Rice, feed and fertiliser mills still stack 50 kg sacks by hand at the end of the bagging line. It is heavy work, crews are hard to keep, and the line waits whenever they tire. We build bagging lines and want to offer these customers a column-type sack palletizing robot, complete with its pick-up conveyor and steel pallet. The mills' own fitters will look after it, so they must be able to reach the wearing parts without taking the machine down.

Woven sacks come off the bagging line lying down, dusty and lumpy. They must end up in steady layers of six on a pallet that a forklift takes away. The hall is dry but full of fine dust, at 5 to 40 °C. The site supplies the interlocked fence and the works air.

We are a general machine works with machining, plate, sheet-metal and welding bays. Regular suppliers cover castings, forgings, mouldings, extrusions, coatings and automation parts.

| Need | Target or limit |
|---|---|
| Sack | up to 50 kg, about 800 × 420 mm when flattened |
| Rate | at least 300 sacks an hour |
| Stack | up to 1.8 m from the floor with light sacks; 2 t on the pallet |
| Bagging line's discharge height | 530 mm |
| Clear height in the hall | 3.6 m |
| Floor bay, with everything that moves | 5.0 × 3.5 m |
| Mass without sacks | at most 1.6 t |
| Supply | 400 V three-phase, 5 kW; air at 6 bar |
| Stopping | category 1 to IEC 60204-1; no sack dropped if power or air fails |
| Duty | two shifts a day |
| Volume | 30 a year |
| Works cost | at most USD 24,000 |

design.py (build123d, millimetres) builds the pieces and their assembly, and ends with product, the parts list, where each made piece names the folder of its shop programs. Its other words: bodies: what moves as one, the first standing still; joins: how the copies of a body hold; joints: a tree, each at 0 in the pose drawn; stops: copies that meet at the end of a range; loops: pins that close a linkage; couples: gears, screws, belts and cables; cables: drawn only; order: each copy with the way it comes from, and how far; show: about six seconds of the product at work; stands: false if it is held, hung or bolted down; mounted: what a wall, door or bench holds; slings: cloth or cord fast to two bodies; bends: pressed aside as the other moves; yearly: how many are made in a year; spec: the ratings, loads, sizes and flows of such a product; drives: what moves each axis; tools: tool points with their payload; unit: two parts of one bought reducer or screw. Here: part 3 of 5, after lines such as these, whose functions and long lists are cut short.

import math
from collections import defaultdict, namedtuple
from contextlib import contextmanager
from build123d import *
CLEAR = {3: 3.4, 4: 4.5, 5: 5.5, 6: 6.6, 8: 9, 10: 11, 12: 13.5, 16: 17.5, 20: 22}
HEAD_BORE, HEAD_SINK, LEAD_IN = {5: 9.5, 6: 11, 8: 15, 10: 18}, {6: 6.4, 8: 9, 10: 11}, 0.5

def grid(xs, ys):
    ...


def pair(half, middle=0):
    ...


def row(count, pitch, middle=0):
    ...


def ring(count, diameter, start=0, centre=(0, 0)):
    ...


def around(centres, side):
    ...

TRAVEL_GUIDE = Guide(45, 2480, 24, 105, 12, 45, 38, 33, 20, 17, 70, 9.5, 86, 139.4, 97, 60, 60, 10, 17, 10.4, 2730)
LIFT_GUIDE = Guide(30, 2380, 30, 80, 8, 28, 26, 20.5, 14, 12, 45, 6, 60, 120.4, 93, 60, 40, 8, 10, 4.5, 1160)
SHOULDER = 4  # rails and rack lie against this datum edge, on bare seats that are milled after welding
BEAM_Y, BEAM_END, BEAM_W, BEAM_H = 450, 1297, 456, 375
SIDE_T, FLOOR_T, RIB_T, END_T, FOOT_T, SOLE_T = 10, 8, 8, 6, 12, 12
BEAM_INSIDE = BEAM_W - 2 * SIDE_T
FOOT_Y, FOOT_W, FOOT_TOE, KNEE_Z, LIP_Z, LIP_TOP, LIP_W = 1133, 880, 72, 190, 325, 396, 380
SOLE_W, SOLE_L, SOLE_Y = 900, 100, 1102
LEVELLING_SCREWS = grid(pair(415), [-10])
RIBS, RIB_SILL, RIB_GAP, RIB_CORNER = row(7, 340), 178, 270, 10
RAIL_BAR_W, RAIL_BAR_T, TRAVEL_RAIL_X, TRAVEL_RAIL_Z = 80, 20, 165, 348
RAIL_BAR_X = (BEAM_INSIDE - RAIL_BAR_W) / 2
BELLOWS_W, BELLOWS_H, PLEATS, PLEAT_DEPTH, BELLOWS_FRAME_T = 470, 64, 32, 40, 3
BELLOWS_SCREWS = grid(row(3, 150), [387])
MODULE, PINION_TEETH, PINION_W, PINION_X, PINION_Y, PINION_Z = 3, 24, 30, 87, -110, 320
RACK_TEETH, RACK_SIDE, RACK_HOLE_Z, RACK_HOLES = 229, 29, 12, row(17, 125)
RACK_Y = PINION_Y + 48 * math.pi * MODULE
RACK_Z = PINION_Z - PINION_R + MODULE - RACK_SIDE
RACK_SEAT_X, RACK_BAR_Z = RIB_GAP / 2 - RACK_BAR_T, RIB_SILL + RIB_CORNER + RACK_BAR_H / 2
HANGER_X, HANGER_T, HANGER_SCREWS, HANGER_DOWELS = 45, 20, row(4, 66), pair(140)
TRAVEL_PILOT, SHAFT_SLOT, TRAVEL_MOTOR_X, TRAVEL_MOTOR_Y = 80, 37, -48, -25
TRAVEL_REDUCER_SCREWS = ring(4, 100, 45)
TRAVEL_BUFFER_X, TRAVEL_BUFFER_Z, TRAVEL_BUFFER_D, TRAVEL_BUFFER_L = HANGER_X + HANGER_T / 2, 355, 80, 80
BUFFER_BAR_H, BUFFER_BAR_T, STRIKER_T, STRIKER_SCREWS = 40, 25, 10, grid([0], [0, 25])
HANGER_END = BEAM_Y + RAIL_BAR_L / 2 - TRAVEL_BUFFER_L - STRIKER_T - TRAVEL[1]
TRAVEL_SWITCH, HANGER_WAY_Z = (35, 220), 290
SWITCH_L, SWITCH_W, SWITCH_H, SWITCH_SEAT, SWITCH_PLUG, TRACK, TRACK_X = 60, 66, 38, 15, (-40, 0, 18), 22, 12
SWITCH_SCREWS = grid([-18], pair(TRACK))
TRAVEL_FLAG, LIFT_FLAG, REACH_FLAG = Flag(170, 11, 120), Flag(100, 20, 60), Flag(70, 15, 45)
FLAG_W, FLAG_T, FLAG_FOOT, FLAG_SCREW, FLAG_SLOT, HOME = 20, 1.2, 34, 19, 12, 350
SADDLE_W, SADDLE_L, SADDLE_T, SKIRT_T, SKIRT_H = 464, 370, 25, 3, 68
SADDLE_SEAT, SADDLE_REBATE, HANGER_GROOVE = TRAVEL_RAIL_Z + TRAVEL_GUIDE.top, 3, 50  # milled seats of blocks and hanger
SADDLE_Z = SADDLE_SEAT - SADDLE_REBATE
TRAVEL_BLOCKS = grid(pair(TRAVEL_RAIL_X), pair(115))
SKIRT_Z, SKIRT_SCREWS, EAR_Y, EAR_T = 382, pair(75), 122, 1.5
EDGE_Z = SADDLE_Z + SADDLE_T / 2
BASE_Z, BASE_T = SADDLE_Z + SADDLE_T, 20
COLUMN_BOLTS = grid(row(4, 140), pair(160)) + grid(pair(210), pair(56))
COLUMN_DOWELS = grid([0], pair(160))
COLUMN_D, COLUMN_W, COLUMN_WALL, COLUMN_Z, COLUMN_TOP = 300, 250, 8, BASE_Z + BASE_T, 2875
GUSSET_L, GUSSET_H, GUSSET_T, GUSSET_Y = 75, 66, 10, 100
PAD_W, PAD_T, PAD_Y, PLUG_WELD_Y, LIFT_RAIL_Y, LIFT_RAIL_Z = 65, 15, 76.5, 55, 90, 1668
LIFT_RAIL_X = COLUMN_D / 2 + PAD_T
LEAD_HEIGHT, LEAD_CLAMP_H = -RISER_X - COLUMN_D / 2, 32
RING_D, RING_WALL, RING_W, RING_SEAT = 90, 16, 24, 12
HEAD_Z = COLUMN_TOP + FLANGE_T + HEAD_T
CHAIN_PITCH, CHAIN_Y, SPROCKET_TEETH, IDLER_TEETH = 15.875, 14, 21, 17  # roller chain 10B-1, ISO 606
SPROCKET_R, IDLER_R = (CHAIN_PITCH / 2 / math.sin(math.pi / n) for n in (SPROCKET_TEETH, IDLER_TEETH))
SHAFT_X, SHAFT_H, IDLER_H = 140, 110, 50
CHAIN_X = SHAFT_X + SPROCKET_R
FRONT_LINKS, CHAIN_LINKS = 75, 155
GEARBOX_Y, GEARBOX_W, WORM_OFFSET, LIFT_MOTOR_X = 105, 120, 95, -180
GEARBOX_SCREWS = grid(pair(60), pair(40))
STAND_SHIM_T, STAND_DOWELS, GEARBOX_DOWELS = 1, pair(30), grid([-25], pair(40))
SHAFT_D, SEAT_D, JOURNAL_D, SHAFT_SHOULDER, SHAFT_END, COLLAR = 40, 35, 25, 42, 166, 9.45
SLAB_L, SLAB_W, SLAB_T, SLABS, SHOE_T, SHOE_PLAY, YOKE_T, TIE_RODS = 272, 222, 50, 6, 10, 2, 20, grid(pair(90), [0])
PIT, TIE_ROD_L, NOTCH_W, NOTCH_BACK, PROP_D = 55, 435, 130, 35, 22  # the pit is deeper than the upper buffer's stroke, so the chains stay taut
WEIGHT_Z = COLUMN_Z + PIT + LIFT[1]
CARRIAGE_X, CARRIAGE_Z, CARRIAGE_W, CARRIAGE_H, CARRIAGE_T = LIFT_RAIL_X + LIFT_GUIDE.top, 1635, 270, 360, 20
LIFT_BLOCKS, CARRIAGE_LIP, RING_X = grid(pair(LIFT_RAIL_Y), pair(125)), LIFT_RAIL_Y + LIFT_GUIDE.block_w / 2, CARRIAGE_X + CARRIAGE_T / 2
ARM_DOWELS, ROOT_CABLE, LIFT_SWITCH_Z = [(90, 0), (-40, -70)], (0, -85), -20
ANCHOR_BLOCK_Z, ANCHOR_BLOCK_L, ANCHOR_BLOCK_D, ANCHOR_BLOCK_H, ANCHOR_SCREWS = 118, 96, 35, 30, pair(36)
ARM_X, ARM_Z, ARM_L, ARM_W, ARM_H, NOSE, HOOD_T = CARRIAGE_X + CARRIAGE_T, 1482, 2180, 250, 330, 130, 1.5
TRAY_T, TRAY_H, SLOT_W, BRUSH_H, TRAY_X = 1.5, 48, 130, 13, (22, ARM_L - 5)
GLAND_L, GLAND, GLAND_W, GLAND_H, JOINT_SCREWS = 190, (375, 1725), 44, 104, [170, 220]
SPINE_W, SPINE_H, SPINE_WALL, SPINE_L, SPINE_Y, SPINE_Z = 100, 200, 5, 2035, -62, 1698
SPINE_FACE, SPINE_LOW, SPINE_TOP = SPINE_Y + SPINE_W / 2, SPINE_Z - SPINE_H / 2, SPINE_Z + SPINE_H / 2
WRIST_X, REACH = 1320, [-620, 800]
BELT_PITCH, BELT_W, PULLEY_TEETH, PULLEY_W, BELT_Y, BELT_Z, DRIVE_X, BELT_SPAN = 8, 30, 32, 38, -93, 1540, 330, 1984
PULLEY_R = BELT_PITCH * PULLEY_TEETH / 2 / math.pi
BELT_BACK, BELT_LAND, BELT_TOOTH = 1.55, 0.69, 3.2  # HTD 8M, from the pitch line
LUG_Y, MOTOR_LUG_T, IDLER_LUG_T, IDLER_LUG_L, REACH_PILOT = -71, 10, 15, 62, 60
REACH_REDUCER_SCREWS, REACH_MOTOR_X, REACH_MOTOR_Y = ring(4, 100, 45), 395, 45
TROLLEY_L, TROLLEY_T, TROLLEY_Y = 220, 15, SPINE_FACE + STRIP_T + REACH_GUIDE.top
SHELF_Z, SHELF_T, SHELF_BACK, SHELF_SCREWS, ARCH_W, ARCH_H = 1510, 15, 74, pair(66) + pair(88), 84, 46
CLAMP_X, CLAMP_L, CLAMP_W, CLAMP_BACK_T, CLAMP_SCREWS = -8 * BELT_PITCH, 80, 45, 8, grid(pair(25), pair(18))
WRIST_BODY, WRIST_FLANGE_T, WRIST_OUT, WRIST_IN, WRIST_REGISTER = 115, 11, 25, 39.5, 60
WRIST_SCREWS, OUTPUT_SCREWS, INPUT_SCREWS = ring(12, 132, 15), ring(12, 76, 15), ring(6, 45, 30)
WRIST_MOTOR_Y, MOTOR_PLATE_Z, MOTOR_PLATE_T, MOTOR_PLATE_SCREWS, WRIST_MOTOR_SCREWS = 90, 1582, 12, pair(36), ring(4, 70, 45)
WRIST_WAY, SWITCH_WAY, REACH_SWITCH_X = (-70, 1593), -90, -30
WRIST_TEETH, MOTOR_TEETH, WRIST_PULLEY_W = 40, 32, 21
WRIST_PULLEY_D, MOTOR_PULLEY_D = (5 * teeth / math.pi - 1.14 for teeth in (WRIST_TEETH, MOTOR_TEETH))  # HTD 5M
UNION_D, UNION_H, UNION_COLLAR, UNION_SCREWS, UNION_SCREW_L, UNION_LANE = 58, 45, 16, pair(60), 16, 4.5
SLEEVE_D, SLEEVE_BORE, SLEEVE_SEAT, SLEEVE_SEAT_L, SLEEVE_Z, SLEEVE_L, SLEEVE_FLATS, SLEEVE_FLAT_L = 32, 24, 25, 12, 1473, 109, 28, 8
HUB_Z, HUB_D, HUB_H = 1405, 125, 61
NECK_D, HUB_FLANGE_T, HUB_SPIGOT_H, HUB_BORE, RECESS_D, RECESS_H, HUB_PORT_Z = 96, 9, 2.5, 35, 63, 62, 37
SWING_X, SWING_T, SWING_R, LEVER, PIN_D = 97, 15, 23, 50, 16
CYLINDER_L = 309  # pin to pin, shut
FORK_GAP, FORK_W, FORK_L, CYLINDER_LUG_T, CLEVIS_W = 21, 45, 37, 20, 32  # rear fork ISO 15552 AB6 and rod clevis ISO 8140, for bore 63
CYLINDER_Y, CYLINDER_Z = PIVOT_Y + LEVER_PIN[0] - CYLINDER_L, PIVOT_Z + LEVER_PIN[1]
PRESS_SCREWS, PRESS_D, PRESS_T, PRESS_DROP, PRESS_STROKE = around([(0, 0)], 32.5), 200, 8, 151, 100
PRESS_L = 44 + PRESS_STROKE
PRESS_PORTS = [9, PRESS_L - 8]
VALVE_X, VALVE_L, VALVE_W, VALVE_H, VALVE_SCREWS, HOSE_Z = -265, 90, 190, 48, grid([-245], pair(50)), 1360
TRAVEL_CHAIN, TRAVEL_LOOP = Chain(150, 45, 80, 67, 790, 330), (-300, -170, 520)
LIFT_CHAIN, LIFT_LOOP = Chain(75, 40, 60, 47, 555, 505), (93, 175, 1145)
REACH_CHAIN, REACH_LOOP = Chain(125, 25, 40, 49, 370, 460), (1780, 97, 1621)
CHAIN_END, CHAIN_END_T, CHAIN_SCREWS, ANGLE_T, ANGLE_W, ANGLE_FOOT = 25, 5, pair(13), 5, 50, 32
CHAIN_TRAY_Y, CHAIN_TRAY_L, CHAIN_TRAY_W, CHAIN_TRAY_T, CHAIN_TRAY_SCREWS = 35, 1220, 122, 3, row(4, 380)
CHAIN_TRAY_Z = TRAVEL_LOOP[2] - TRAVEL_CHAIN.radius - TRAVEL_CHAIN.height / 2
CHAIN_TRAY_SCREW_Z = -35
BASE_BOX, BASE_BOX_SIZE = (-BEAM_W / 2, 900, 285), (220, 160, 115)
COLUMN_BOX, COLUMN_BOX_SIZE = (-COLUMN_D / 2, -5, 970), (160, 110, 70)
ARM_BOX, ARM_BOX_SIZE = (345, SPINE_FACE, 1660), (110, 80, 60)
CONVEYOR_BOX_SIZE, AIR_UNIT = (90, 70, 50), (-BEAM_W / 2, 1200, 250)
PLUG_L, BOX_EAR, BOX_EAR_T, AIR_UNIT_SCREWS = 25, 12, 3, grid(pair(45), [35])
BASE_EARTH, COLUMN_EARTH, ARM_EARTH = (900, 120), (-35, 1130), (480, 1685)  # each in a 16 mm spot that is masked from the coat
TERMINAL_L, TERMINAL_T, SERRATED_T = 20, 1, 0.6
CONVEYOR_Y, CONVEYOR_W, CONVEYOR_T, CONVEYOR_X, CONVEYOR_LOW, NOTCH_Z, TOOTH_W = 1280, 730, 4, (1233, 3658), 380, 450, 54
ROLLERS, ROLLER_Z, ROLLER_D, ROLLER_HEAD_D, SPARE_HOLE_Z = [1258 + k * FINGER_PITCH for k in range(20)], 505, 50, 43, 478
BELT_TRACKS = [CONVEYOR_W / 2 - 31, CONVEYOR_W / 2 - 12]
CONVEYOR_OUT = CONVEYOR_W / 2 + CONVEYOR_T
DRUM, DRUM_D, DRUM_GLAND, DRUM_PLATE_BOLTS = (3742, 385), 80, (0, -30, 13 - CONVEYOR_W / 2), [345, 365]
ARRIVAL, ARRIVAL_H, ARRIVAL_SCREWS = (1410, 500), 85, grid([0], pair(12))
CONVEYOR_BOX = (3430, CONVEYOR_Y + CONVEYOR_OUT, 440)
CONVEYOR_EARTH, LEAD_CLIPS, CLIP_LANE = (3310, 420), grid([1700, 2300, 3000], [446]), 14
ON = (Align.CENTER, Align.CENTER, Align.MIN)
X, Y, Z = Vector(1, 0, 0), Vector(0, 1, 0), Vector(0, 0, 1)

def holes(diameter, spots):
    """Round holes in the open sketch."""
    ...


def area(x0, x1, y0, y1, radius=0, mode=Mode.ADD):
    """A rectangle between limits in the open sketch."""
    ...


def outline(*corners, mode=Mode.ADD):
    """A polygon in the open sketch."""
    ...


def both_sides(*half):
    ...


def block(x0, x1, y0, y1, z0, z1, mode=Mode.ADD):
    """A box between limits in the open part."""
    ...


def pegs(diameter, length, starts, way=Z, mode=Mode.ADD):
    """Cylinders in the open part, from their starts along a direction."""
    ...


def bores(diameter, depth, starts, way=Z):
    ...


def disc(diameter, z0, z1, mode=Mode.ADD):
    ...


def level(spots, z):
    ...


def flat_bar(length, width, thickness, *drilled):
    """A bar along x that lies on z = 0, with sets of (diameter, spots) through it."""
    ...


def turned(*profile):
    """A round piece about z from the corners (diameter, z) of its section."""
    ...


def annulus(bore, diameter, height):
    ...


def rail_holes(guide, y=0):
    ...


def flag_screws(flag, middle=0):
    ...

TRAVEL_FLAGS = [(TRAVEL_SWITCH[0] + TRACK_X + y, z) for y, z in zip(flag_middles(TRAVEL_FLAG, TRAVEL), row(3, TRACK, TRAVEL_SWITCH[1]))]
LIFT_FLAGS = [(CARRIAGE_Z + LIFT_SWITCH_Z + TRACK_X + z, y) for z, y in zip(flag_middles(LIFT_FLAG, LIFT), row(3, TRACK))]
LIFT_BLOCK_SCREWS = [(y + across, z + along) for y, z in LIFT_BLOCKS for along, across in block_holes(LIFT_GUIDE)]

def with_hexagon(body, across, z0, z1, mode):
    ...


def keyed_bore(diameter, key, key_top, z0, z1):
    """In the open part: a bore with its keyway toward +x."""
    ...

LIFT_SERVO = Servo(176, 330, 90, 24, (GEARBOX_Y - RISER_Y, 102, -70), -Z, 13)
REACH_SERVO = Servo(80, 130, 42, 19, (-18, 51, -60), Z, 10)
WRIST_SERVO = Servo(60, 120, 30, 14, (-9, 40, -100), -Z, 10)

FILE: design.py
def make_lift_gearbox():
    """The output's axis is y, and the motor lies toward -x."""
    half = GEARBOX_W / 2
    with BuildPart() as case:
        block(-95, 118, -half + 4, half - 4, -SHAFT_H, 60)
        block(-80, 118, -half + 10, half - 10, 60, WORM_OFFSET + 52)
        chamfer(case.edges().filter_by(Axis.X).group_by(Axis.Z)[-1], 14)
        block(104, 122, -half, half, -SHAFT_H, WORM_OFFSET + 62)
        block(116, 122, 18 - half, half - 18, 12 - SHAFT_H, 40, Mode.SUBTRACT)
        bores(10, 10, [(122, y, z) for y, z in grid(pair(half - 9), [-95, -20, 55, WORM_OFFSET + 50])], -X)
        pegs(84, 4, [(122, 0, WORM_OFFSET)], X)
        bores(72, 5, [(126, 0, WORM_OFFSET)], -X)  # cover of the input's bearing
        pegs(30, 26, [(116, -12, 0)], X)  # oil level plug
        pegs(165, GEARBOX_W, [(0, -half, 0)], Y)
        pegs(104, -75 - LIFT_MOTOR_X, [(LIFT_MOTOR_X, 0, WORM_OFFSET)], X)
        pegs(190, 16, [(LIFT_MOTOR_X, 0, WORM_OFFSET)], X)
        bores(50.1, GEARBOX_W, [(0, -half, 0)], Y)
        bores(157, 36.6, [(0, -18.3, 0)], Y)
        bores(LIFT_SERVO.shaft + 0.1, 85 - LIFT_MOTOR_X, [(LIFT_MOTOR_X, 0, WORM_OFFSET)], X)
        bores(33, 82, [(-41, 0, WORM_OFFSET)], X)
        bores(10, 22, level(GEARBOX_SCREWS, -SHAFT_H))
        bores(8, 12, level(GEARBOX_DOWELS, -SHAFT_H))
    return case.part


def make_lift_output():
    half = GEARBOX_Y - SHAFT_SHOULDER
    with BuildPart() as wheel:
        disc(50, -half, half)
        disc(156, -18, 18)
        keyed_bore(SEAT_D, 10, 20.8, -half, half)
    return wheel.part


REACH_BEVEL = LUG_Y + MOTOR_LUG_T - REACH_MOTOR_Y


def make_reach_reducer():
    """Its flange lies on z = 0, and the motor toward +x."""
    with BuildPart() as case:
        with BuildSketch():
            RectangleRounded(90, 90, 8)
        extrude(amount=-12)
        disc(78, REACH_BEVEL, 0)
        block(-40, REACH_MOTOR_X - DRIVE_X, -40, 40, *pair(40, REACH_BEVEL))
        disc(REACH_PILOT - 0.04, 0, 8)
        disc(25.1, REACH_BEVEL - 15.3, 8, Mode.SUBTRACT)
        bores(REACH_SERVO.shaft + 0.1, REACH_MOTOR_X - DRIVE_X, [(0, 0, REACH_BEVEL)], X)
        disc(60.5, -44.3, -24.7, Mode.SUBTRACT)  # the planet carrier turns here
        bores(6, 12, level(REACH_REDUCER_SCREWS, 0), -Z)
    return case.part


def make_reach_output():
    seat = LUG_Y + MOTOR_LUG_T - BELT_Y - PULLEY_W / 2
    with BuildPart() as shaft:
        disc(60, -44, -25)
        disc(25, REACH_BEVEL - 15, seat)
        disc(19.98, seat, seat + PULLEY_W - 2)
        block(0, 12.5, -3, 3, seat + 3, seat + PULLEY_W - 5)  # key
    return shaft.part


def sprocket_teeth(count):
    """In the open sketch: a 10B sprocket with a gap toward +x."""
    radius = CHAIN_PITCH / 2 / math.sin(math.pi / count)
    Circle(radius + 4)
    with PolarLocations(radius, count):
        Circle(5.15, mode=Mode.SUBTRACT)
        outline((-2.17, -4.66), (6, -8.5), (6, 8.5), (-2.17, 4.66), mode=Mode.SUBTRACT)


def make_sprocket():
    with BuildPart() as sprocket:
        with BuildSketch():
            sprocket_teeth(SPROCKET_TEETH)
        extrude(amount=CHAIN_Y - COLLAR, both=True)
        disc(70, 0, 25.5)
        keyed_bore(SHAFT_D, 12, 23.3, -5, 26)
        add(turned((0, -5), (SHAFT_D + 3, -5), (SHAFT_D - 1, -3), (0, -3)), mode=Mode.SUBTRACT)  # lead-in
        bores(8, 35, [(0, 0, 17)], X)
    return sprocket.part


def make_idler_sprocket():
    with BuildPart() as sprocket:
        with BuildSketch():
            sprocket_teeth(IDLER_TEETH)
        extrude(amount=CHAIN_Y - COLLAR, both=True)
        disc(46, -7, 7)
        disc(24.1, -7, 7, Mode.SUBTRACT)
        disc(30.1, -3.05, 3.05, Mode.SUBTRACT)  # ball track
    return sprocket.part


def make_idler_race():
    return turned((17.2, -12), (24, -12), (24, -3), (30, -3), (30, 3), (24, 3), (24, 12), (17.2, 12), (16, 11.4), (16, -11.4))


def chain_pins():
    """The pins of a lift chain in x and z: up from the carriage, over sprocket and idler, down to the counterweight."""
    first, second = Vector(SHAFT_X, HEAD_Z + SHAFT_H), Vector(IDLER_R, HEAD_Z + IDLER_H)
    between = second - first
    leave = math.degrees(math.atan2(between.Y, between.X) - math.acos((SPROCKET_R - IDLER_R) / between.length)) % 360
    wrap, turn = leave / 360 * SPROCKET_TEETH, (180 - leave) / 360 * IDLER_TEETH
    span = math.sqrt(between.length ** 2 - (SPROCKET_R - IDLER_R) ** 2) / CHAIN_PITCH
    pins = []
    for s in range(-FRONT_LINKS, CHAIN_LINKS - FRONT_LINKS + 1):
        if s <= 0:
            pins.append(first + Vector(SPROCKET_R, s * CHAIN_PITCH))
        elif s < wrap:
            pins.append(first + (X * SPROCKET_R).rotate(Axis.Z, s * 360 / SPROCKET_TEETH))
        elif s < wrap + span:
            pins.append(first + Vector(SPROCKET_R, (s - wrap) * CHAIN_PITCH).rotate(Axis.Z, leave))
        elif s < wrap + span + turn:
            pins.append(second + (X * IDLER_R).rotate(Axis.Z, leave + (s - wrap - span) * 360 / IDLER_TEETH))
        else:
            pins.append(second + Vector(-IDLER_R, (wrap + span + turn - s) * CHAIN_PITCH))
    return pins, leave - (wrap + span) * 360 / IDLER_TEETH


CHAIN_PINS, IDLER_TURN = chain_pins()


def chain_link(inner):
    plate, pin, reach = (4.83, 10.16, 4.83) if inner else (6.7, 5.08, 9.8)
    with BuildPart() as link:
        for z in (plate, -plate - 1.6):
            with BuildSketch(Plane.XY.offset(z)):
                SlotCenterToCenter(CHAIN_PITCH, 14.7 if inner else 13)
            extrude(amount=1.6)
        pegs(pin, 2 * reach, level(grid(pair(CHAIN_PITCH / 2), [0]), -reach))
        if inner:
            bores(5.2, 14, level(grid(pair(CHAIN_PITCH / 2), [0]), -7))
    return link.part.solid()


def make_lift_chain():
    links = [chain_link(False), chain_link(True)]
    places = [Location((a + b) / 2, (0, 0, math.degrees(math.atan2(b.Y - a.Y, b.X - a.X)))) for a, b in zip(CHAIN_PINS, CHAIN_PINS[1:])]
    return Part(Compound([links[k % 2].moved(place) for k, place in enumerate(places)]).wrapped)


def make_chain_anchor(length):
    """Its eye is the origin; the M12 shank hangs below."""
    with BuildPart() as anchor:
        pegs(14, 13, [(0, -6.5, 0)], Y)
        block(-7, 7, -6.5, 6.5, -14, 0)
        disc(12, -length, -14)
        bores(5.15, 13, [(0, -6.5, 0)], Y)
    return anchor.part


def toothed_pulley():
    """HTD 8M with flanges, centred on z = 0, with a groove toward +x."""
    radius = PULLEY_R - BELT_LAND
    with BuildPart() as pulley:
        with BuildSketch():
            Circle(radius)
            with PolarLocations(radius, PULLEY_TEETH):
                outline((0.3, 3.3), (-3.5, 1.8), (-3.5, -1.8), (0.3, -3.3), mode=Mode.SUBTRACT)
        extrude(amount=PULLEY_W / 2, both=True)
        pegs(87, 2, [(0, 0, -PULLEY_W / 2), (0, 0, PULLEY_W / 2 - 2)])
    return pulley.part


def make_reach_pulley():
    with BuildPart() as pulley:
        add(toothed_pulley())
        keyed_bore(20, 6, 12.8, *pair(PULLEY_W / 2))
        bores(6, 45, [(0, 0, 0)], X)
        bores(7, 20, [(26, 0, 0)], X)
    return pulley.part


def make_idler_pulley():
    with BuildPart() as pulley:
        add(toothed_pulley())
        disc(31, *pair(PULLEY_W / 2), Mode.SUBTRACT)
        bores(34.98, PULLEY_W, [(0, 0, 5), (0, 0, -5 - PULLEY_W)])  # seats of two 6003 bearings
    return pulley.part


def belt_point(s, out):
    """The point s along the reach belt's pitch line, from under the drive pulley, and so far outside it."""
    lap = BELT_SPAN + math.pi * PULLEY_R
    back, s = divmod(s, lap)
    turn = max(s - BELT_SPAN, 0) / PULLEY_R
    x, y = min(s, BELT_SPAN) + (PULLEY_R + out) * math.sin(turn), -(PULLEY_R + out) * math.cos(turn)
    return (BELT_SPAN - x, -y) if back % 2 else (x, y)


def make_reach_belt():
    tooth = [(-2.8, 0), (-1.4, BELT_TOOTH), (1.4, BELT_TOOTH), (2.8, 0)]
    count = 2 * BELT_SPAN // BELT_PITCH + PULLEY_TEETH
    with BuildPart() as belt:
        with BuildSketch():
            with Locations((BELT_SPAN / 2, 0)):
                SlotCenterToCenter(BELT_SPAN, 2 * (PULLEY_R + BELT_BACK))
            outline(*[belt_point(k * BELT_PITCH + s, -BELT_LAND - depth) for k in range(count) for s, depth in tooth], mode=Mode.SUBTRACT)
        extrude(amount=BELT_W)
    return belt.part


def make_belt_clamp():
    first = (DRIVE_X - WRIST_X - CLAMP_X) % BELT_PITCH
    with BuildPart() as clamp:
        add(flat_bar(CLAMP_L, CLAMP_W, SHELF_Z - BELT_Z + PULLEY_R - BELT_LAND, (CLEAR[4], CLAMP_SCREWS)))
        with BuildSketch(Plane.XZ):
            with Locations(*grid(row(11, BELT_PITCH, first), [0])), Locations((0, 0), (-BELT_PITCH, 0)):
                outline(*both_sides((2.85, 0), (1.4, BELT_TOOTH + 0.2)))
        extrude(amount=BELT_W / 2 + 0.5, both=True, mode=Mode.SUBTRACT)
    return clamp.part


def make_wrist_housing():
    """Hollow strain wave unit, size 32: its flange seats on z = 0, and the output looks along +z."""
    with BuildPart() as case:
        add(turned((45, -32.5), (WRIST_BODY - 2, -32.5), (WRIST_BODY - 0.03, -31.5), (WRIST_BODY - 0.03, 0), (147, 0), (147, WRIST_FLANGE_T),
                   (WRIST_BODY, WRIST_FLANGE_T), (WRIST_BODY, WRIST_OUT - 1), (97.9, WRIST_OUT - 1), (97.9, 2), (45, 2)))
        bores(CLEAR[5], WRIST_FLANGE_T, level(WRIST_SCREWS, 0))
    return case.part


def make_wrist_output():
    with BuildPart() as output:
        add(turned((45, 2.3), (97, 2.3), (97, WRIST_OUT), (WRIST_REGISTER, WRIST_OUT), (WRIST_REGISTER, WRIST_OUT - 3), (45, WRIST_OUT - 3)))
        bores(5, 8, level(OUTPUT_SCREWS, WRIST_OUT), -Z)
    return output.part


def make_wrist_input():
    with BuildPart() as shaft:
        add(turned((36, -WRIST_IN), (54, -WRIST_IN), (54, -32.9), (44.1, -32.9), (44.1, WRIST_OUT - 4), (36, WRIST_OUT - 4)))
        bores(4, 4.5, level(INPUT_SCREWS, -WRIST_IN))
    return shaft.part


def wrist_pulley(teeth, diameter, bore):
    """HTD 5M, for a 15 mm belt."""
    with BuildPart() as pulley:
        with BuildSketch():
            Circle(diameter / 2)
            holes(3.1, ring(teeth, diameter - 1.2))
        extrude(amount=WRIST_PULLEY_W)
        pegs(diameter + 4.4, 2, [(0, 0, 0), (0, 0, WRIST_PULLEY_W - 2)])
        disc(bore, 0, WRIST_PULLEY_W, Mode.SUBTRACT)
    return pulley.part


def make_wrist_pulley():
    with BuildPart() as pulley:
        add(wrist_pulley(WRIST_TEETH, WRIST_PULLEY_D, 36))
        bores(CLEAR[4], WRIST_PULLEY_W, level(INPUT_SCREWS, 0))
    return pulley.part


def make_motor_pulley():
    with BuildPart() as pulley:
        add(wrist_pulley(MOTOR_TEETH, MOTOR_PULLEY_D, WRIST_SERVO.shaft))
        with Locations((0, 0, WRIST_PULLEY_W)):
            add(annulus(WRIST_SERVO.shaft, 30, 10))
        bores(5, 16, [(0, 0, 26)], X)
    return pulley.part


def make_wrist_belt():
    """Centred on z = 0, with the motor toward +x; its teeth are left off."""
    lean = math.degrees(math.acos((WRIST_PULLEY_D - MOTOR_PULLEY_D) / 2 / WRIST_MOTOR_Y))
    with BuildPart() as belt:
        for back, mode in ((1.7, Mode.ADD), (0, Mode.SUBTRACT)):
            large = [(X * (WRIST_PULLEY_D / 2 + back)).rotate(Axis.Z, turn) for turn in (lean, 180, -lean)]
            small = [(X * (MOTOR_PULLEY_D / 2 + back)).rotate(Axis.Z, turn) + X * WRIST_MOTOR_Y for turn in (-lean, 0, lean)]
            with BuildSketch():
                with BuildLine():
                    ThreePointArc(*large)
                    Line(large[-1], small[0])
                    ThreePointArc(*small)
                    Line(small[-1], large[0])
                make_face()
            extrude(amount=7.5, both=True, mode=mode)
    return belt.part


def make_union_rotor():
    """It hangs from z = 0; its collar fits the hub's recess."""
    d = RECESS_D - 0.04
    return turned((0, -UNION_H), (UNION_D, -UNION_H), (UNION_D, -UNION_COLLAR), (d, -UNION_COLLAR), (d, -1), (d - 2, 0), (28.1, 0),
                  (28.1, -19.9), (36.1, -19.9), (36.1, -30.1), (0, -30.1))


def make_union_stator():
    seat, d = SLEEVE_Z - HUB_Z - RECESS_H, SLEEVE_SEAT - 0.1
    return turned((0, -30), (36, -30), (36, -20), (28, -20), (28, seat), (d, seat), (d, seat + SLEEVE_SEAT_L - 1.5), (d - 1, seat + SLEEVE_SEAT_L - 1), (0, seat + SLEEVE_SEAT_L - 1))

def make_loop_belt(span, diameter, thickness, width):
    """An endless belt on two equal wheels, centred on z = 0; its teeth or ribs are left off."""
    with BuildPart() as belt:
        with BuildSketch():
            with Locations((span / 2, 0)):
                SlotCenterToCenter(span, diameter + 2 * thickness)
                SlotCenterToCenter(span, diameter, mode=Mode.SUBTRACT)
        extrude(amount=width / 2, both=True)
    return belt.part


# ---------------------------------------------------------------- pneumatics, as bought

CYLINDER_PORTS = [FORK_L + 20, FORK_L + 151]  # from the rear pin


def make_jaw_cylinder():
    """ISO 15552, 63 x 50, with rear fork, piloted check valves and a reed switch. The pin's axis is x, and the rod points along +y."""
    with BuildPart() as barrel:
        for y0, y1, side in ((0, 40.5, 75), (40.5, 130.5, 72), (130.5, 171, 75)):
            with BuildSketch(Plane.XZ.offset(-FORK_L - y0)):
                RectangleRounded(side, side, 8)
            extrude(amount=y0 - y1)
        pegs(45, 27, [(0, FORK_L + 171, 0)], Y)
        pegs(32, FORK_W, [(-FORK_W / 2, 0, 0)], X)
        block(*pair(FORK_W / 2), 0, FORK_L, -16, 16)
        block(*pair(FORK_GAP / 2), -16, 26, -16, 16, Mode.SUBTRACT)
        bores(PIN_D, FORK_W, [(-FORK_W / 2, 0, 0)], X)
        bores(63, 90, [(0, FORK_L + 40.5, 0)], Y)
        bores(20.1, 70, [(0, FORK_L + 130, 0)], Y)
        pegs(20, HOSE_Z - CYLINDER_Z - 30, [(0, y, 37) for y in CYLINDER_PORTS])
        pegs(8, 16, [(0, y, HOSE_Z - CYLINDER_Z) for y in CYLINDER_PORTS], Y)  # bleed buttons
        block(-4, 4, 92, 116, 35, 46)
    return barrel.part


def make_jaw_rod():
    """Piston, rod and fork, drawn in."""
    with BuildPart() as rod:
        pegs(62.9, 39.6, [(0, FORK_L + 40.7, 0)], Y)
        pegs(20, 140, [(0, FORK_L + 78, 0)], Y)
        pegs(26, 26, [(0, CYLINDER_L - 64, 0)], Y)
        block(*pair(CLEVIS_W / 2), CYLINDER_L - 46, CYLINDER_L, -16, 16)
        pegs(32, CLEVIS_W, [(-CLEVIS_W / 2, CYLINDER_L, 0)], X)
        block(-8, 8, CYLINDER_L - 38, CYLINDER_L + 16, -16, 16, Mode.SUBTRACT)
        bores(PIN_D, CLEVIS_W, [(-CLEVIS_W / 2, CYLINDER_L, 0)], X)
    return rod.part


def make_press_cylinder():
    """ISO 21287, 32 x 100; it hangs from z = 0, with its ports toward -x."""
    with BuildPart() as barrel:
        with BuildSketch():
            RectangleRounded(47, 47, 5)
        extrude(amount=-PRESS_L)
        disc(32, 14 - PRESS_L, -14, Mode.SUBTRACT)
        disc(12.1, -PRESS_L, -14, Mode.SUBTRACT)
        bores(6, 16, level(PRESS_SCREWS, 0), -Z)
        pegs(12, 22, [(-23, 0, -z) for z in PRESS_PORTS], -X)
    return barrel.part


def make_press_rod():
    return turned((0, -14.1), (31.9, -14.1), (31.9, -29.9), (12, -29.9), (12, -PRESS_DROP), (8, -PRESS_DROP), (8, 14 - PRESS_DROP), (0, 14 - PRESS_DROP))


def make_valve_island():
    """Three valves on a manifold with a fieldbus node; it hangs from z = 0."""
    with BuildPart() as island:
        block(*pair(VALVE_L / 2), *pair(VALVE_W / 2), -16, 0)
        for y in row(3, 64):
            block(*pair(VALVE_L / 2), *pair(31, y), -VALVE_H, -16)
            block(VALVE_L / 2 - 32, VALVE_L / 2, *pair(26, y), -VALVE_H - 14, -VALVE_H)  # coils
        bores(6, 12, [(x - VALVE_X, y, 0) for x, y in VALVE_SCREWS], -Z)
    return island.part


def make_air_unit():
    """Shut-off valve, filter, regulator, gauge, dump valve and pressure switch on a wall bracket that lies on z = 0."""
    with BuildPart() as unit:
        block(-55, 55, 12, 45, 0, 3)
        block(-30, 30, -25, 25, 3, 66)
        pegs(46, 105, [(0, -25, 36)], -Y)
        pegs(40, 55, [(0, 25, 36)], Y)
        disc(42, 66, 88)
        block(30, 88, -25, 25, 14, 58)
        block(58, 88, 25, 70, 14, 58)  # coil and pressure switch
        pegs(24, 50, [(60, -25, 36)], -Y)  # silencer
        pegs(18, 150, [(-50, 0, 36)], X)
        bores(CLEAR[6], 3, level(AIR_UNIT_SCREWS, 0))
    return unit.part


# ---------------------------------------------------------------- covers, carriers and electrics, as bought

def make_bellows(length):
    """Along z, from the beam's end to the saddle; y = 0 is its top."""
    t, half = BELLOWS_FRAME_T, BELLOWS_W / 2
    ear = length + SADDLE_L / 2 - EAR_Y
    with BuildPart() as bellows:
        for k in range(2 * PLEATS + 1):
            inset = PLEAT_DEPTH * (k % 2)
            with BuildSketch(Plane.XY.offset(k * (length - 1) / 2 / PLEATS)):
                outline(*both_sides((half - inset, -inset), (half - inset, -BELLOWS_H), (half - inset - 2, -BELLOWS_H), (half - inset - 2, -inset - 2)))
        loft(ruled=True)
        block(-half, half, -BELLOWS_H, 0, -t, 0)
        bores(CLEAR[5], t, [(x, z - BASE_Z, -t) for x, z in BELLOWS_SCREWS])
        with BuildSketch(Plane.XY.offset(length - 1)):  # the inner frame, with an ear on each side of the saddle
            outline(*both_sides((half + EAR_T, 0), (half + EAR_T, -BELLOWS_H), (half - PLEAT_DEPTH, -BELLOWS_H), (half - PLEAT_DEPTH, -SADDLE_T)))
        extrude(amount=1)
        for x in (half, -half - EAR_T):
            block(x, x + EAR_T, *pair(8, -SADDLE_T / 2), length, ear + 8)
            bores(CLEAR[5], EAR_T, [(x, -SADDLE_T / 2, ear)], X)
    return bellows.part


def make_cable_chain(c):
    """The bend's centre is the origin; both runs go along +x, the fixed one at -y. Its walls are thin."""
    def band(height):
        with BuildSketch() as strip:
            Circle(c.radius + height / 2)
            Circle(c.radius - height / 2, mode=Mode.SUBTRACT)
            area(0, 2 * c.radius, *pair(2 * c.radius), mode=Mode.SUBTRACT)
            area(0, c.fixed, *pair(height / 2, -c.radius))
            area(0, c.moving, *pair(height / 2, c.radius))
        return strip.sketch

    bent = round(math.pi * c.radius / c.link)
    joints = [Rot(0, 0, 180 * k / bent) * Pos(0, c.radius) for k in range(1, bent)]
    for length, y in ((c.fixed, -c.radius), (c.moving, c.radius)):
        joints += [Pos(x, y) for x in range(c.link // 4, length - 2 * CHAIN_END - c.link // 4, c.link)]
    with BuildPart() as chain:
        extrude(band(c.height), c.width / 2, both=True)
        extrude(band(c.height - 3), c.width / 2 - 1.5, both=True, mode=Mode.SUBTRACT)
        with Locations(*joints):
            Box(c.link * 0.4, 2 * c.height, c.width - 12, mode=Mode.SUBTRACT)  # between the cross bars
            with Locations(*grid([0], pair(c.height / 2))):
                Box(3, c.height * 0.6, c.width, mode=Mode.SUBTRACT)  # between the side links
        for length, side in ((c.fixed, -1), (c.moving, 1)):
            back = side * (c.radius + c.height / 2)
            block(*pair(8, length - CHAIN_END), *pair(CHAIN_END_T / 2, back - side * CHAIN_END_T / 2), *pair(c.width / 2))
            bores(5 if side < 0 else CLEAR[5], CHAIN_END_T, [(length - CHAIN_END, back, z) for z in CHAIN_SCREWS], Y * -side)
        bores(11, c.height - CHAIN_END_T, [(c.moving - CHAIN_END, c.radius - c.height / 2, z) for z in CHAIN_SCREWS], Y)  # for the driver
    return chain.part


def make_switch():
    """Three inductive tracks look along +z; its plug points toward -x."""
    with BuildPart() as switch:
        Box(SWITCH_L, SWITCH_W, SWITCH_H, align=ON)
        fillet(switch.edges().filter_by(Axis.Z), 3)
        bores(14, 0.5, level(grid([TRACK_X], row(3, TRACK)), SWITCH_H), -Z)
        bores(CLEAR[5], SWITCH_H, level(SWITCH_SCREWS, 0))
        bores(10, SWITCH_H, level(SWITCH_SCREWS, SWITCH_SEAT))
        pegs(12, 10, [SWITCH_PLUG], X)
    return switch.part


def make_sack_sensor():
    return with_hexagon(turned((0, -45), (18, -45), (18, 12), (12, 12), (12, 22), (0, 22)), 24, 0, 4, Mode.ADD)


def make_arrival_sensor():
    with BuildPart() as sensor:
        block(-10, 10, -22, ARRIVAL_H + 15, 0, 3)
        block(-12, 12, ARRIVAL_H, ARRIVAL_H + 27, -8, 18)
        bores(CLEAR[5], 3, level(ARRIVAL_SCREWS, 0))
    return sensor.part


def make_junction_box(size, plugs):
    """A terminal box on z = 0 with an ear at each end, a terminal rail inside, and keyed plugs (place, way, diameter)."""
    length, width, depth = size
    with BuildPart() as case:
        with BuildSketch():
            RectangleRounded(length, width, 5)
        extrude(amount=depth)
        with BuildSketch(Plane.XY.offset(depth - 4)):  # the lid's rim
            RectangleRounded(length + 2, width + 2, 6)
        extrude(amount=4)
        block(*pair(length / 2 - 3), *pair(width / 2 - 3), 3, depth - 3, Mode.SUBTRACT)
        block(*pair(length / 2 - 15), -20, 20, 3, 40)
        block(*pair(length / 2 + BOX_EAR + 8), -10, 10, 0, BOX_EAR_T)
        bores(CLEAR[5], BOX_EAR_T, level(grid(pair(length / 2 + BOX_EAR), [0]), 0))
        for place, way, diameter in plugs:
            pegs(diameter, PLUG_L, [place], way)
    return case.part


def make_lead_clamp(lanes):
    """Its screw is the origin; the leads run along x, in lanes of (y, diameter)."""
    with BuildPart() as clamp:
        block(-15, 15, -8, lanes[-1][0] + 10, 0, LEAD_CLAMP_H)
        disc(CLEAR[5], 0, LEAD_CLAMP_H, Mode.SUBTRACT)
        for y, diameter in lanes:
            bores(diameter, 30, [(-15, y, LEAD_HEIGHT)], X)
    return clamp.part


def make_ring_terminal():
    with BuildPart() as terminal:
        add(annulus(5.3, 12, TERMINAL_T))
        block(5, TERMINAL_L, -2.5, 2.5, 0, TERMINAL_T)
        pegs(5.6, 10, [(TERMINAL_L, 0, 3)], -X)
    return terminal.part


def make_grommet():
    with BuildPart() as grommet:
        for z0, z1, grow in ((-2, 0, 8), (0, HOOD_T, 0), (HOOD_T, HOOD_T + 2, 8)):
            with BuildSketch(Plane.XY.offset(z0)):
                SlotOverall(GLAND_H + grow, GLAND_W + grow, rotation=90)
                SlotOverall(GLAND_H - 6, GLAND_W - 6, rotation=90, mode=Mode.SUBTRACT)
            extrude(amount=z1 - z0)
    return grommet.part


def make_brush_strip():
    """A row of bristles on its back; they part round the wrist's neck, which is the origin."""
    half = WRIST_X - ARM_X - TRAY_X[0]
    with BuildPart() as brush:
        block(-half, half, SLOT_W / 2, SLOT_W / 2 + 12, -BRUSH_H, 0)
        block(-half, half, 0.5, SLOT_W / 2, -BRUSH_H, 1.5 - BRUSH_H)
        disc(NECK_D + 1, -BRUSH_H, 0, Mode.SUBTRACT)
    return brush.part


# ---------------------------------------------------------------- conveyor parts and sacks, as bought

def make_axle(diameter, length, thread, depth):
    half = length / 2
    return turned((0, depth - half), (thread, depth - half), (thread, -half), (diameter, -half), (diameter, half), (thread, half), (thread, half - depth), (0, half - depth))


def make_shell(diameter, axle, start=-CONVEYOR_W / 2 + 3, head=ROLLER_HEAD_D):
    """A roller's tube with its bearing housings, and a belt head at its +z end."""
    end, neck, bore = CONVEYOR_W / 2 - 3, BELT_TRACKS[0] - 9, axle + 0.1
    outside = [(bore, start), (diameter - 4, start), (diameter, start + 2), (diameter, neck), (head, neck + 1), (head, end), (bore, end)]
    return turned(*outside, (bore, neck - 10), (diameter - 3, neck - 10), (diameter - 3, start + 20), (bore, start + 20))


DRUM_START = DRUM_GLAND[2] + 13


def make_drum_stator():
    with BuildPart() as stator:
        add(make_axle(20, CONVEYOR_W, 12, 20))
        disc(70, DRUM_START + 20.3, 0)
        pegs(14, 23, [DRUM_GLAND], Y)
    return stator.part


def make_levelling_foot():
    return with_hexagon(turned((0, 0), (80, 0), (80, 8), (34, 20), (16, 20), (16, 150), (0, 150)), 17, 22, 32, Mode.ADD)


def make_sack(length, width, height):
    """A filled sack that lies on z = 0, with a sewn seam at each end."""
    sections = [(0.5, 1, 0.06), (0.48, 0.975, 0.3), (0.44, 0.97, 0.68), (0.36, 0.985, 0.94), (0.2, 0.995, 1.03)]
    with BuildPart() as sack:
        for x, wide, high in [(-x, w, h) for x, w, h in sections] + sections[::-1]:
            with BuildSketch(Plane.YZ.offset(x * length)):
                with Locations((0, height / 2)):
                    SlotOverall(wide * width, high * height)
        loft()
        block(*pair(length), *pair(width), 0, height, Mode.INTERSECT)
    return sack.part


# ---------------------------------------------------------------- where each copy goes, in the order of assembly

PLACES, BODIES, JOINS, STEPS = defaultdict(list), defaultdict(list), [], [[]]


def at(x, y, z, x_dir=X, z_dir=Z):
    return Plane((x, y, z), x_dir, z_dir).location


def xz(x, y, z):
    """For a piece that is drawn in x and z; its thickness goes toward -y."""
    return at(x, y, z, X, -Y)


def yz(x, y, z):
    """For a piece that is drawn in y and z; its thickness goes toward +x."""
    return at(x, y, z, Y, X)


def over(place, spots, z):
    return [place * Pos(x, y, z) for x, y in spots]


def under(place, spots, z=0):
    return [place * at(x, y, z, X, -Z) for x, y in spots]


def axis_of(place):
    return [round(v, 6) for v in place.z_axis.direction]


def name(piece, body, *places):
    """Enters copies of a piece in a body, and gives their names."""
    names = [f"{piece}-{len(PLACES[piece]) + k + 1}" for k in range(len(places))]
    PLACES[piece] += places
    BODIES[body] += names
    return names


def put(names, way=Z, travel=150, path=None, **more):
    STEPS[-1].append({"put": names, **({"path": [list(move) for move in path]} if path else {"from": list(way), "travel": travel}), **more})
    return names


def fit(piece, body, places, way=Z, travel=150, **joins):
    """One step of the order. Joins are given as weld=[copies], press=[copies] and the like."""
    names = put(name(piece, body, *places), way, travel)
    JOINS.extend([copy, other, kind] for kind, others in joins.items() for other in others for copy in names)
    return names


def drive_in(piece, body, places, travel=60, **joins):
    """Screws, nuts, pins and buffers come along their own axes."""
    ways = sorted({tuple(axis_of(place)) for place in places})
    return [copy for way in ways for copy in fit(piece, body, [p for p in places if tuple(axis_of(p)) == way], way, travel, **joins)]


def thread(piece, body, *places):
    STEPS[-1].append({"put": name(piece, body, *places), "in_place": "threaded"})


@contextmanager
def bench(group, way=Z, travel=400, path=None):
    """What is built aside first, and then goes in as one."""
    STEPS.append([])
    yield
    steps = STEPS.pop()
    STEPS[0].append({"group": group, "steps": steps})
    put(["@" + group], way, travel, path)


def fit_guide(axis, g, rail, blocks, fixed, moving, screw):
    """A rail comes with its blocks on it; they are pushed along to uncover the last screws."""
    riders = name(f"{axis} block", moving, *blocks)
    put(name(f"{axis} rail", fixed, rail) + riders, axis_of(rail))
    heads = over(rail, rail_holes(g), g.height - g.sink)
    covered = [min((head.position - b.position).length for b in blocks) < g.block_l / 2 + 30 for head in heads]
    drive_in(screw, fixed, [head for head, hidden in zip(heads, covered) if not hidden])
    put(name(screw, fixed, *[head for head, hidden in zip(heads, covered) if hidden]), axis_of(rail), 60,
        aside={rider: list(rail.x_axis.direction * 450) for rider in riders})


def fit_box(piece, body, place, size):
    fit(piece, body, [place], axis_of(place))
    drive_in("Cap screw M5x10", body, over(place, grid(pair(size[0] / 2 + BOX_EAR), [0]), BOX_EAR_T))
    drive_in("Serrated washer", body, [EARTH_AT[piece]])
    drive_in("Ring terminal", body, [EARTH_AT[piece] * Pos(0, 0, SERRATED_T)])
    drive_in("Earth screw M5x8", body, [EARTH_AT[piece] * Pos(0, 0, SERRATED_T + TERMINAL_T)])


def fit_clamps(piece, body, places):
    drive_in(piece, body, places)
    drive_in("Cap screw M5x40", body, [place * Pos(0, 0, LEAD_CLAMP_H) for place in places])


def fit_flags(piece, body, flag, places):
    drive_in(piece, body, places)
    drive_in("Button screw M5x8", body, [screw for place in places for screw in over(place, grid(flag_screws(flag), [0]), FLAG_T)])


def fit_switch(body, place):
    fit("Limit switch", body, [place], axis_of(place), 60)
    drive_in("Cap screw M5x25", body, over(place, SWITCH_SCREWS, SWITCH_SEAT))


def fixed_end_screws(c, place, thickness):
    return [place * xz(c.fixed - CHAIN_END, -c.radius - c.height / 2 - thickness, z) for z in CHAIN_SCREWS]


def moving_end_screws(c, place):
    return [place * xz(c.moving - CHAIN_END, c.radius + c.height / 2 - CHAIN_END_T, z) for z in CHAIN_SCREWS]


def fit_angle(piece, body, place):
    fit(piece, body, [place], axis_of(place))
    drive_in("Cap screw M6x12", body, over(place, grid(CHAIN_SCREWS, [ANGLE_FOOT]), ANGLE_T))


TRAVEL_REDUCER_AT = yz(HANGER_X, PINION_Y, PINION_Z)
TRAVEL_MOTOR_AT = xz(TRAVEL_MOTOR_X, TRAVEL_MOTOR_Y, PINION_Z)
TRAVEL_SWITCH_AT = yz(HANGER_X + HANGER_T, *TRAVEL_SWITCH)
SHAFT_AT = at(SHAFT_X, 0, HEAD_Z + SHAFT_H, X, Y)
IDLER_AT = xz(IDLER_R, 0, HEAD_Z + IDLER_H)
LIFT_MOTOR_AT = at(SHAFT_X + LIFT_MOTOR_X, GEARBOX_Y, HEAD_Z + SHAFT_H + WORM_OFFSET, -Y, X)
LIFT_SWITCH_AT = at(CARRIAGE_X, 0, CARRIAGE_Z + LIFT_SWITCH_Z, Z, -X)
REACH_MOTOR_AT = at(REACH_MOTOR_X, REACH_MOTOR_Y, BELT_Z, -Y, -X)
REACH_SWITCH_AT = xz(WRIST_X + REACH_SWITCH_X, TROLLEY_Y, SPINE_Z)
WRIST_AT = at(WRIST_X, 0, SHELF_Z, X, -Z)
WRIST_MOTOR_AT = at(WRIST_X, WRIST_MOTOR_Y, MOTOR_PLATE_Z + MOTOR_PLATE_T, -Y, -Z)
JAW_SIDES = {"far": at(WRIST_X, 0, 0), "near": at(WRIST_X, 0, 0, -X)}
TRAVEL_CHAIN_AT, LIFT_CHAIN_AT, REACH_CHAIN_AT = yz(*TRAVEL_LOOP), at(*LIFT_LOOP, Z, Y), at(*REACH_LOOP, -X, Y)
BOX_AT = {"Base box": at(*BASE_BOX, -Y, -X), "Column box": at(*COLUMN_BOX, Z, -X), "Arm box": at(*ARM_BOX, X, Y), "Conveyor box": at(*CONVEYOR_BOX, X, Y)}
EARTH_AT = {"Base box": at(-BEAM_W / 2, *BASE_EARTH, Z, -X), "Column box": at(-COLUMN_D / 2, *COLUMN_EARTH, -Z, -X),
            "Arm box": at(ARM_EARTH[0], SPINE_FACE, ARM_EARTH[1], -X, Y), "Conveyor box": at(CONVEYOR_EARTH[0], CONVEYOR_BOX[1], CONVEYOR_EARTH[1], X, Y)}
ARRIVAL_AT = at(ARRIVAL[0], CONVEYOR_Y + CONVEYOR_OUT, ARRIVAL[1], -X, Y)
DRUM_AT = at(DRUM[0], CONVEYOR_Y, DRUM[1], -X, Y)


def build_beam():
    soles = fit("Beam sole", "base", [at(0, BEAM_Y + side * SOLE_Y, 0, X * side) for side in (-1, 1)])
    floor = fit("Beam floor", "base", [at(0, BEAM_Y, SOLE_T)], weld=soles)
    sides = fit("Beam back", "base", [yz(-BEAM_W / 2, BEAM_Y, 0)], weld=soles + floor)
    sides = sides + fit("Beam front", "base", [yz(BEAM_INSIDE / 2, BEAM_Y, 0)], weld=soles + floor)
    ribs = fit("Beam rib", "base", [xz(0, BEAM_Y + y + RIB_T / 2, 0) for y in RIBS], Z, 400, weld=sides + floor)
    cross_bars = []
    for side, sole in zip((-1, 1), soles):
        fit("Beam foot", "base", [xz(0, BEAM_Y + side * (FOOT_Y + FOOT_T / 2) + FOOT_T / 2, 0)], Y * side, 200, weld=sides + floor + [sole])
        end = fit("Beam end", "base", [at(0, BEAM_Y + side * BEAM_END, 0, X * side)], Y * side, 200, weld=sides)
        cross_bars += fit("Buffer bar", "base", [at(0, BEAM_Y + side * (BEAM_END - END_T), TRAVEL_BUFFER_Z, X, Y * -side)], weld=sides + end)
    fit("Rack bar", "base", [at(RIB_GAP / 2, BEAM_Y, RACK_BAR_Z, -Y, -X)], Z, 250, weld=ribs)
    for side, wall in zip((-1, 1), sides):
        fit("Rail bar", "base", [at(side * RAIL_BAR_X, BEAM_Y, TRAVEL_RAIL_Z - RAIL_BAR_T, Y * side)], weld=ribs + cross_bars + [wall])
    for piece, z in (("Nut M16", SOLE_T), ("Hexagon bolt M16x40", 40)):
        drive_in(piece, "base", [screw for sole in PLACES["Beam sole"] for screw in over(sole, LEVELLING_SCREWS, z)])
    fit_flags("Travel flag", "base", TRAVEL_FLAG, [at(RACK_SEAT_X - SHOULDER, y, z, Y, -X) for y, z in TRAVEL_FLAGS])
    rack = yz(RACK_SEAT_X - RACK_SIDE, RACK_Y, RACK_Z)
    fit("Rack", "base", [rack])
    drive_in("Cap screw M8x30", "base", under(rack, grid(RACK_HOLES, [RACK_HOLE_Z]), 9))
    for x in pair(TRAVEL_RAIL_X):
        blocks = [at(x, y, TRAVEL_RAIL_Z, Y * -y) for bx, y in TRAVEL_BLOCKS if bx == x]
        fit_guide("Travel", TRAVEL_GUIDE, at(x, BEAM_Y, TRAVEL_RAIL_Z, Y), blocks, "base", "column", "Cap screw M12x40")
    drive_in("Travel buffer", "base", [at(TRAVEL_BUFFER_X, BEAM_Y + side * (BEAM_END - END_T - BUFFER_BAR_T), TRAVEL_BUFFER_Z, X, Y * -side) for side in (-1, 1)])
    fit("Chain tray", "base", [at(-BEAM_W / 2, CHAIN_TRAY_Y, CHAIN_TRAY_Z, Y)], -X)
    drive_in("Cap screw M6x12", "base", under(yz(-BEAM_W / 2 - CHAIN_TRAY_T, CHAIN_TRAY_Y, CHAIN_TRAY_Z), grid(CHAIN_TRAY_SCREWS, [CHAIN_TRAY_SCREW_Z])))
    fit_box("Base box", "base", BOX_AT["Base box"], BASE_BOX_SIZE)
    fit("Air unit", "base", [at(*AIR_UNIT, -Y, -X)], -X)
    drive_in("Cap screw M6x12", "base", over(at(*AIR_UNIT, -Y, -X), AIR_UNIT_SCREWS, 3))


def build_saddle():
    saddle, pinion = at(0, 0, SADDLE_Z), yz(PINION_X, PINION_Y, PINION_Z)
    with bench("saddle", path=[Z * (SADDLE_REBATE + 0.5), X * -15, Z * 400]):
        hanger = fit("Drive hanger", "column", [yz(HANGER_X, 0, 0)])
        drive_in("Dowel 8x24", "column", over(saddle, grid([TRAVEL_BUFFER_X], HANGER_DOWELS), SADDLE_REBATE - 11), press=hanger)
        put(name("Travel reducer", "column", TRAVEL_REDUCER_AT) + name("Travel output", "pinion", TRAVEL_REDUCER_AT)
            + name("Travel motor", "column", TRAVEL_MOTOR_AT) + name("Travel rotor", "travel rotor", TRAVEL_MOTOR_AT), -X)
        drive_in("Hexagon bolt M10x35", "column", over(TRAVEL_REDUCER_AT, TRAVEL_REDUCER_SCREWS, HANGER_T))  # a spanner frees them beside the rack
        fit("Pinion", "pinion", [pinion], X)
        drive_in("Set screw M8x10", "pinion", [pinion * yz(25.5, 0, -8.5)])
        fit_switch("column", TRAVEL_SWITCH_AT)
        for side in (-1, 1):
            striker = at(TRAVEL_BUFFER_X, side * (HANGER_END + STRIKER_T), TRAVEL_BUFFER_Z, X * side, Y * -side)
            fit("Striker plate", "column", [striker], Y * side)
            drive_in("Countersunk screw M8x20", "column", under(striker, STRIKER_SCREWS))
        plate = fit("Saddle", "column", [saddle])
        drive_in("Cap screw M10x30", "column", over(saddle, grid([TRAVEL_BUFFER_X], HANGER_SCREWS), SADDLE_T - HEAD_SINK[10]))
        drive_in("Dowel 12x40", "column", over(saddle, COLUMN_DOWELS, 5), press=plate)
    drive_in("Cap screw M10x25", "column", over(saddle, around(TRAVEL_BLOCKS, TRAVEL_GUIDE.across), SADDLE_T - HEAD_SINK[10]))
    for side in (-1, 1):
        skirt = at(side * SADDLE_W / 2, 0, SKIRT_Z + SKIRT_H / 2, Y * side, X * side)
        fit("Saddle skirt", "column", [skirt], X * side)
        drive_in("Button screw M5x12", "column", over(skirt, grid(SKIRT_SCREWS, [EDGE_Z - SKIRT_Z - SKIRT_H / 2]), SKIRT_T))


def build_column():
    top = at(0, 0, COLUMN_Z)
    with bench("column"):
        base = fit("Column base", "column", [at(0, 0, BASE_Z)])
        tube = fit("Column tube", "column", [top], weld=base)
        fit("Column gusset", "column", [at(-COLUMN_D / 2, y - GUSSET_T / 2, COLUMN_Z, -X, Y) for y in pair(GUSSET_Y)], -X, weld=base + tube)
        fit("Rail pad", "column", [at(COLUMN_D / 2, side * PAD_Y, LIFT_RAIL_Z, Z * -side, X) for side in (-1, 1)], X, weld=tube)
        fit("Column flange", "column", [at(0, 0, COLUMN_TOP)], weld=tube)
        for y in pair(LIFT_RAIL_Y):
            blocks = [at(LIFT_RAIL_X, y, CARRIAGE_Z + z, Z * -z, X) for by, z in LIFT_BLOCKS if by == y]
            fit_guide("Lift", LIFT_GUIDE, at(LIFT_RAIL_X, y, LIFT_RAIL_Z, Z, X), blocks, "column", "carriage", "Cap screw M8x25")
    for side in (-1, 1):
        put(name("Hexagon bolt M16x40", "column", *over(top, [(x, y) for x, y in COLUMN_BOLTS if y * side > 0], 0)), path=[Z * 120, Y * side * 250])
    fit_flags("Lift flag", "column", LIFT_FLAG, [at(COLUMN_D / 2, y, z, Z, X) for z, y in LIFT_FLAGS])
    ring_at = at(RING_X, 0, COLUMN_Z)
    fit("Ring buffer", "column", [ring_at], X)
    drive_in("Cap screw M8x25", "column", [ring_at * Pos(0, 0, RING_SEAT)], 120)


def build_carriage():
    carriage, anchor = yz(CARRIAGE_X, 0, CARRIAGE_Z), at(CARRIAGE_X, 0, CARRIAGE_Z + ANCHOR_BLOCK_Z, Y)
    eyes = grid(pair(CHAIN_Y), [CARRIAGE_X - CHAIN_X])
    with bench("carriage", X):
        fit("Anchor block", "carriage", [anchor])
        drive_in("Nut M12", "carriage", over(anchor, eyes, ANCHOR_BLOCK_H / 2))
        fit("Chain anchor", "carriage", [at(CHAIN_X, y, CHAIN_PINS[0].Y) for y in pair(CHAIN_Y)])
        drive_in("Nut M12", "carriage", under(anchor, eyes, -ANCHOR_BLOCK_H / 2))
        plate = fit("Lift carriage", "carriage", [carriage], X)
        drive_in("Cap screw M10x25", "carriage", over(carriage, grid(ANCHOR_SCREWS, [ANCHOR_BLOCK_Z]), CARRIAGE_T - HEAD_SINK[10]))
        drive_in("Dowel 12x40", "carriage", over(carriage, ARM_DOWELS, 0), press=plate)
        fit_switch("carriage", LIFT_SWITCH_AT)
    drive_in("Cap screw M8x20", "carriage", over(carriage, LIFT_BLOCK_SCREWS, CARRIAGE_T - HEAD_SINK[8]))


def build_counterweight():
    """It is craned down the tube onto a bar through the prop holes, and chained through the hatch."""
    stack = [("sole", YOKE_T), ("shoe", SHOE_T), *[("slab", SLAB_T)] * SLABS, ("shoe", SHOE_T), ("top slab", SLAB_T)]
    yoke, eyes = at(0, 0, WEIGHT_Z + sum(thickness for _, thickness in stack)), grid([0], pair(CHAIN_Y))
    with bench("counterweight", Z, 1500):
        z = WEIGHT_Z
        for piece, thickness in stack:
            fit("Weight " + piece, "counterweight", [at(0, 0, z)])
            z += thickness
        with bench("yoke"):
            fit("Weight yoke", "counterweight", [yoke])
            drive_in("Nut M12", "counterweight", over(yoke, eyes, YOKE_T))
            fit("Chain anchor", "counterweight", [at(0, y, CHAIN_PINS[-1].Y) for y in pair(CHAIN_Y)])
            drive_in("Lock nut M12", "counterweight", under(yoke, eyes))  # set so that both chains are equally taut
        drive_in("Tie rod", "counterweight", over(at(0, 0, WEIGHT_Z), TIE_RODS, TIE_ROD_L), 500)
        drive_in("Lock nut M16", "counterweight", over(yoke, TIE_RODS, YOKE_T))
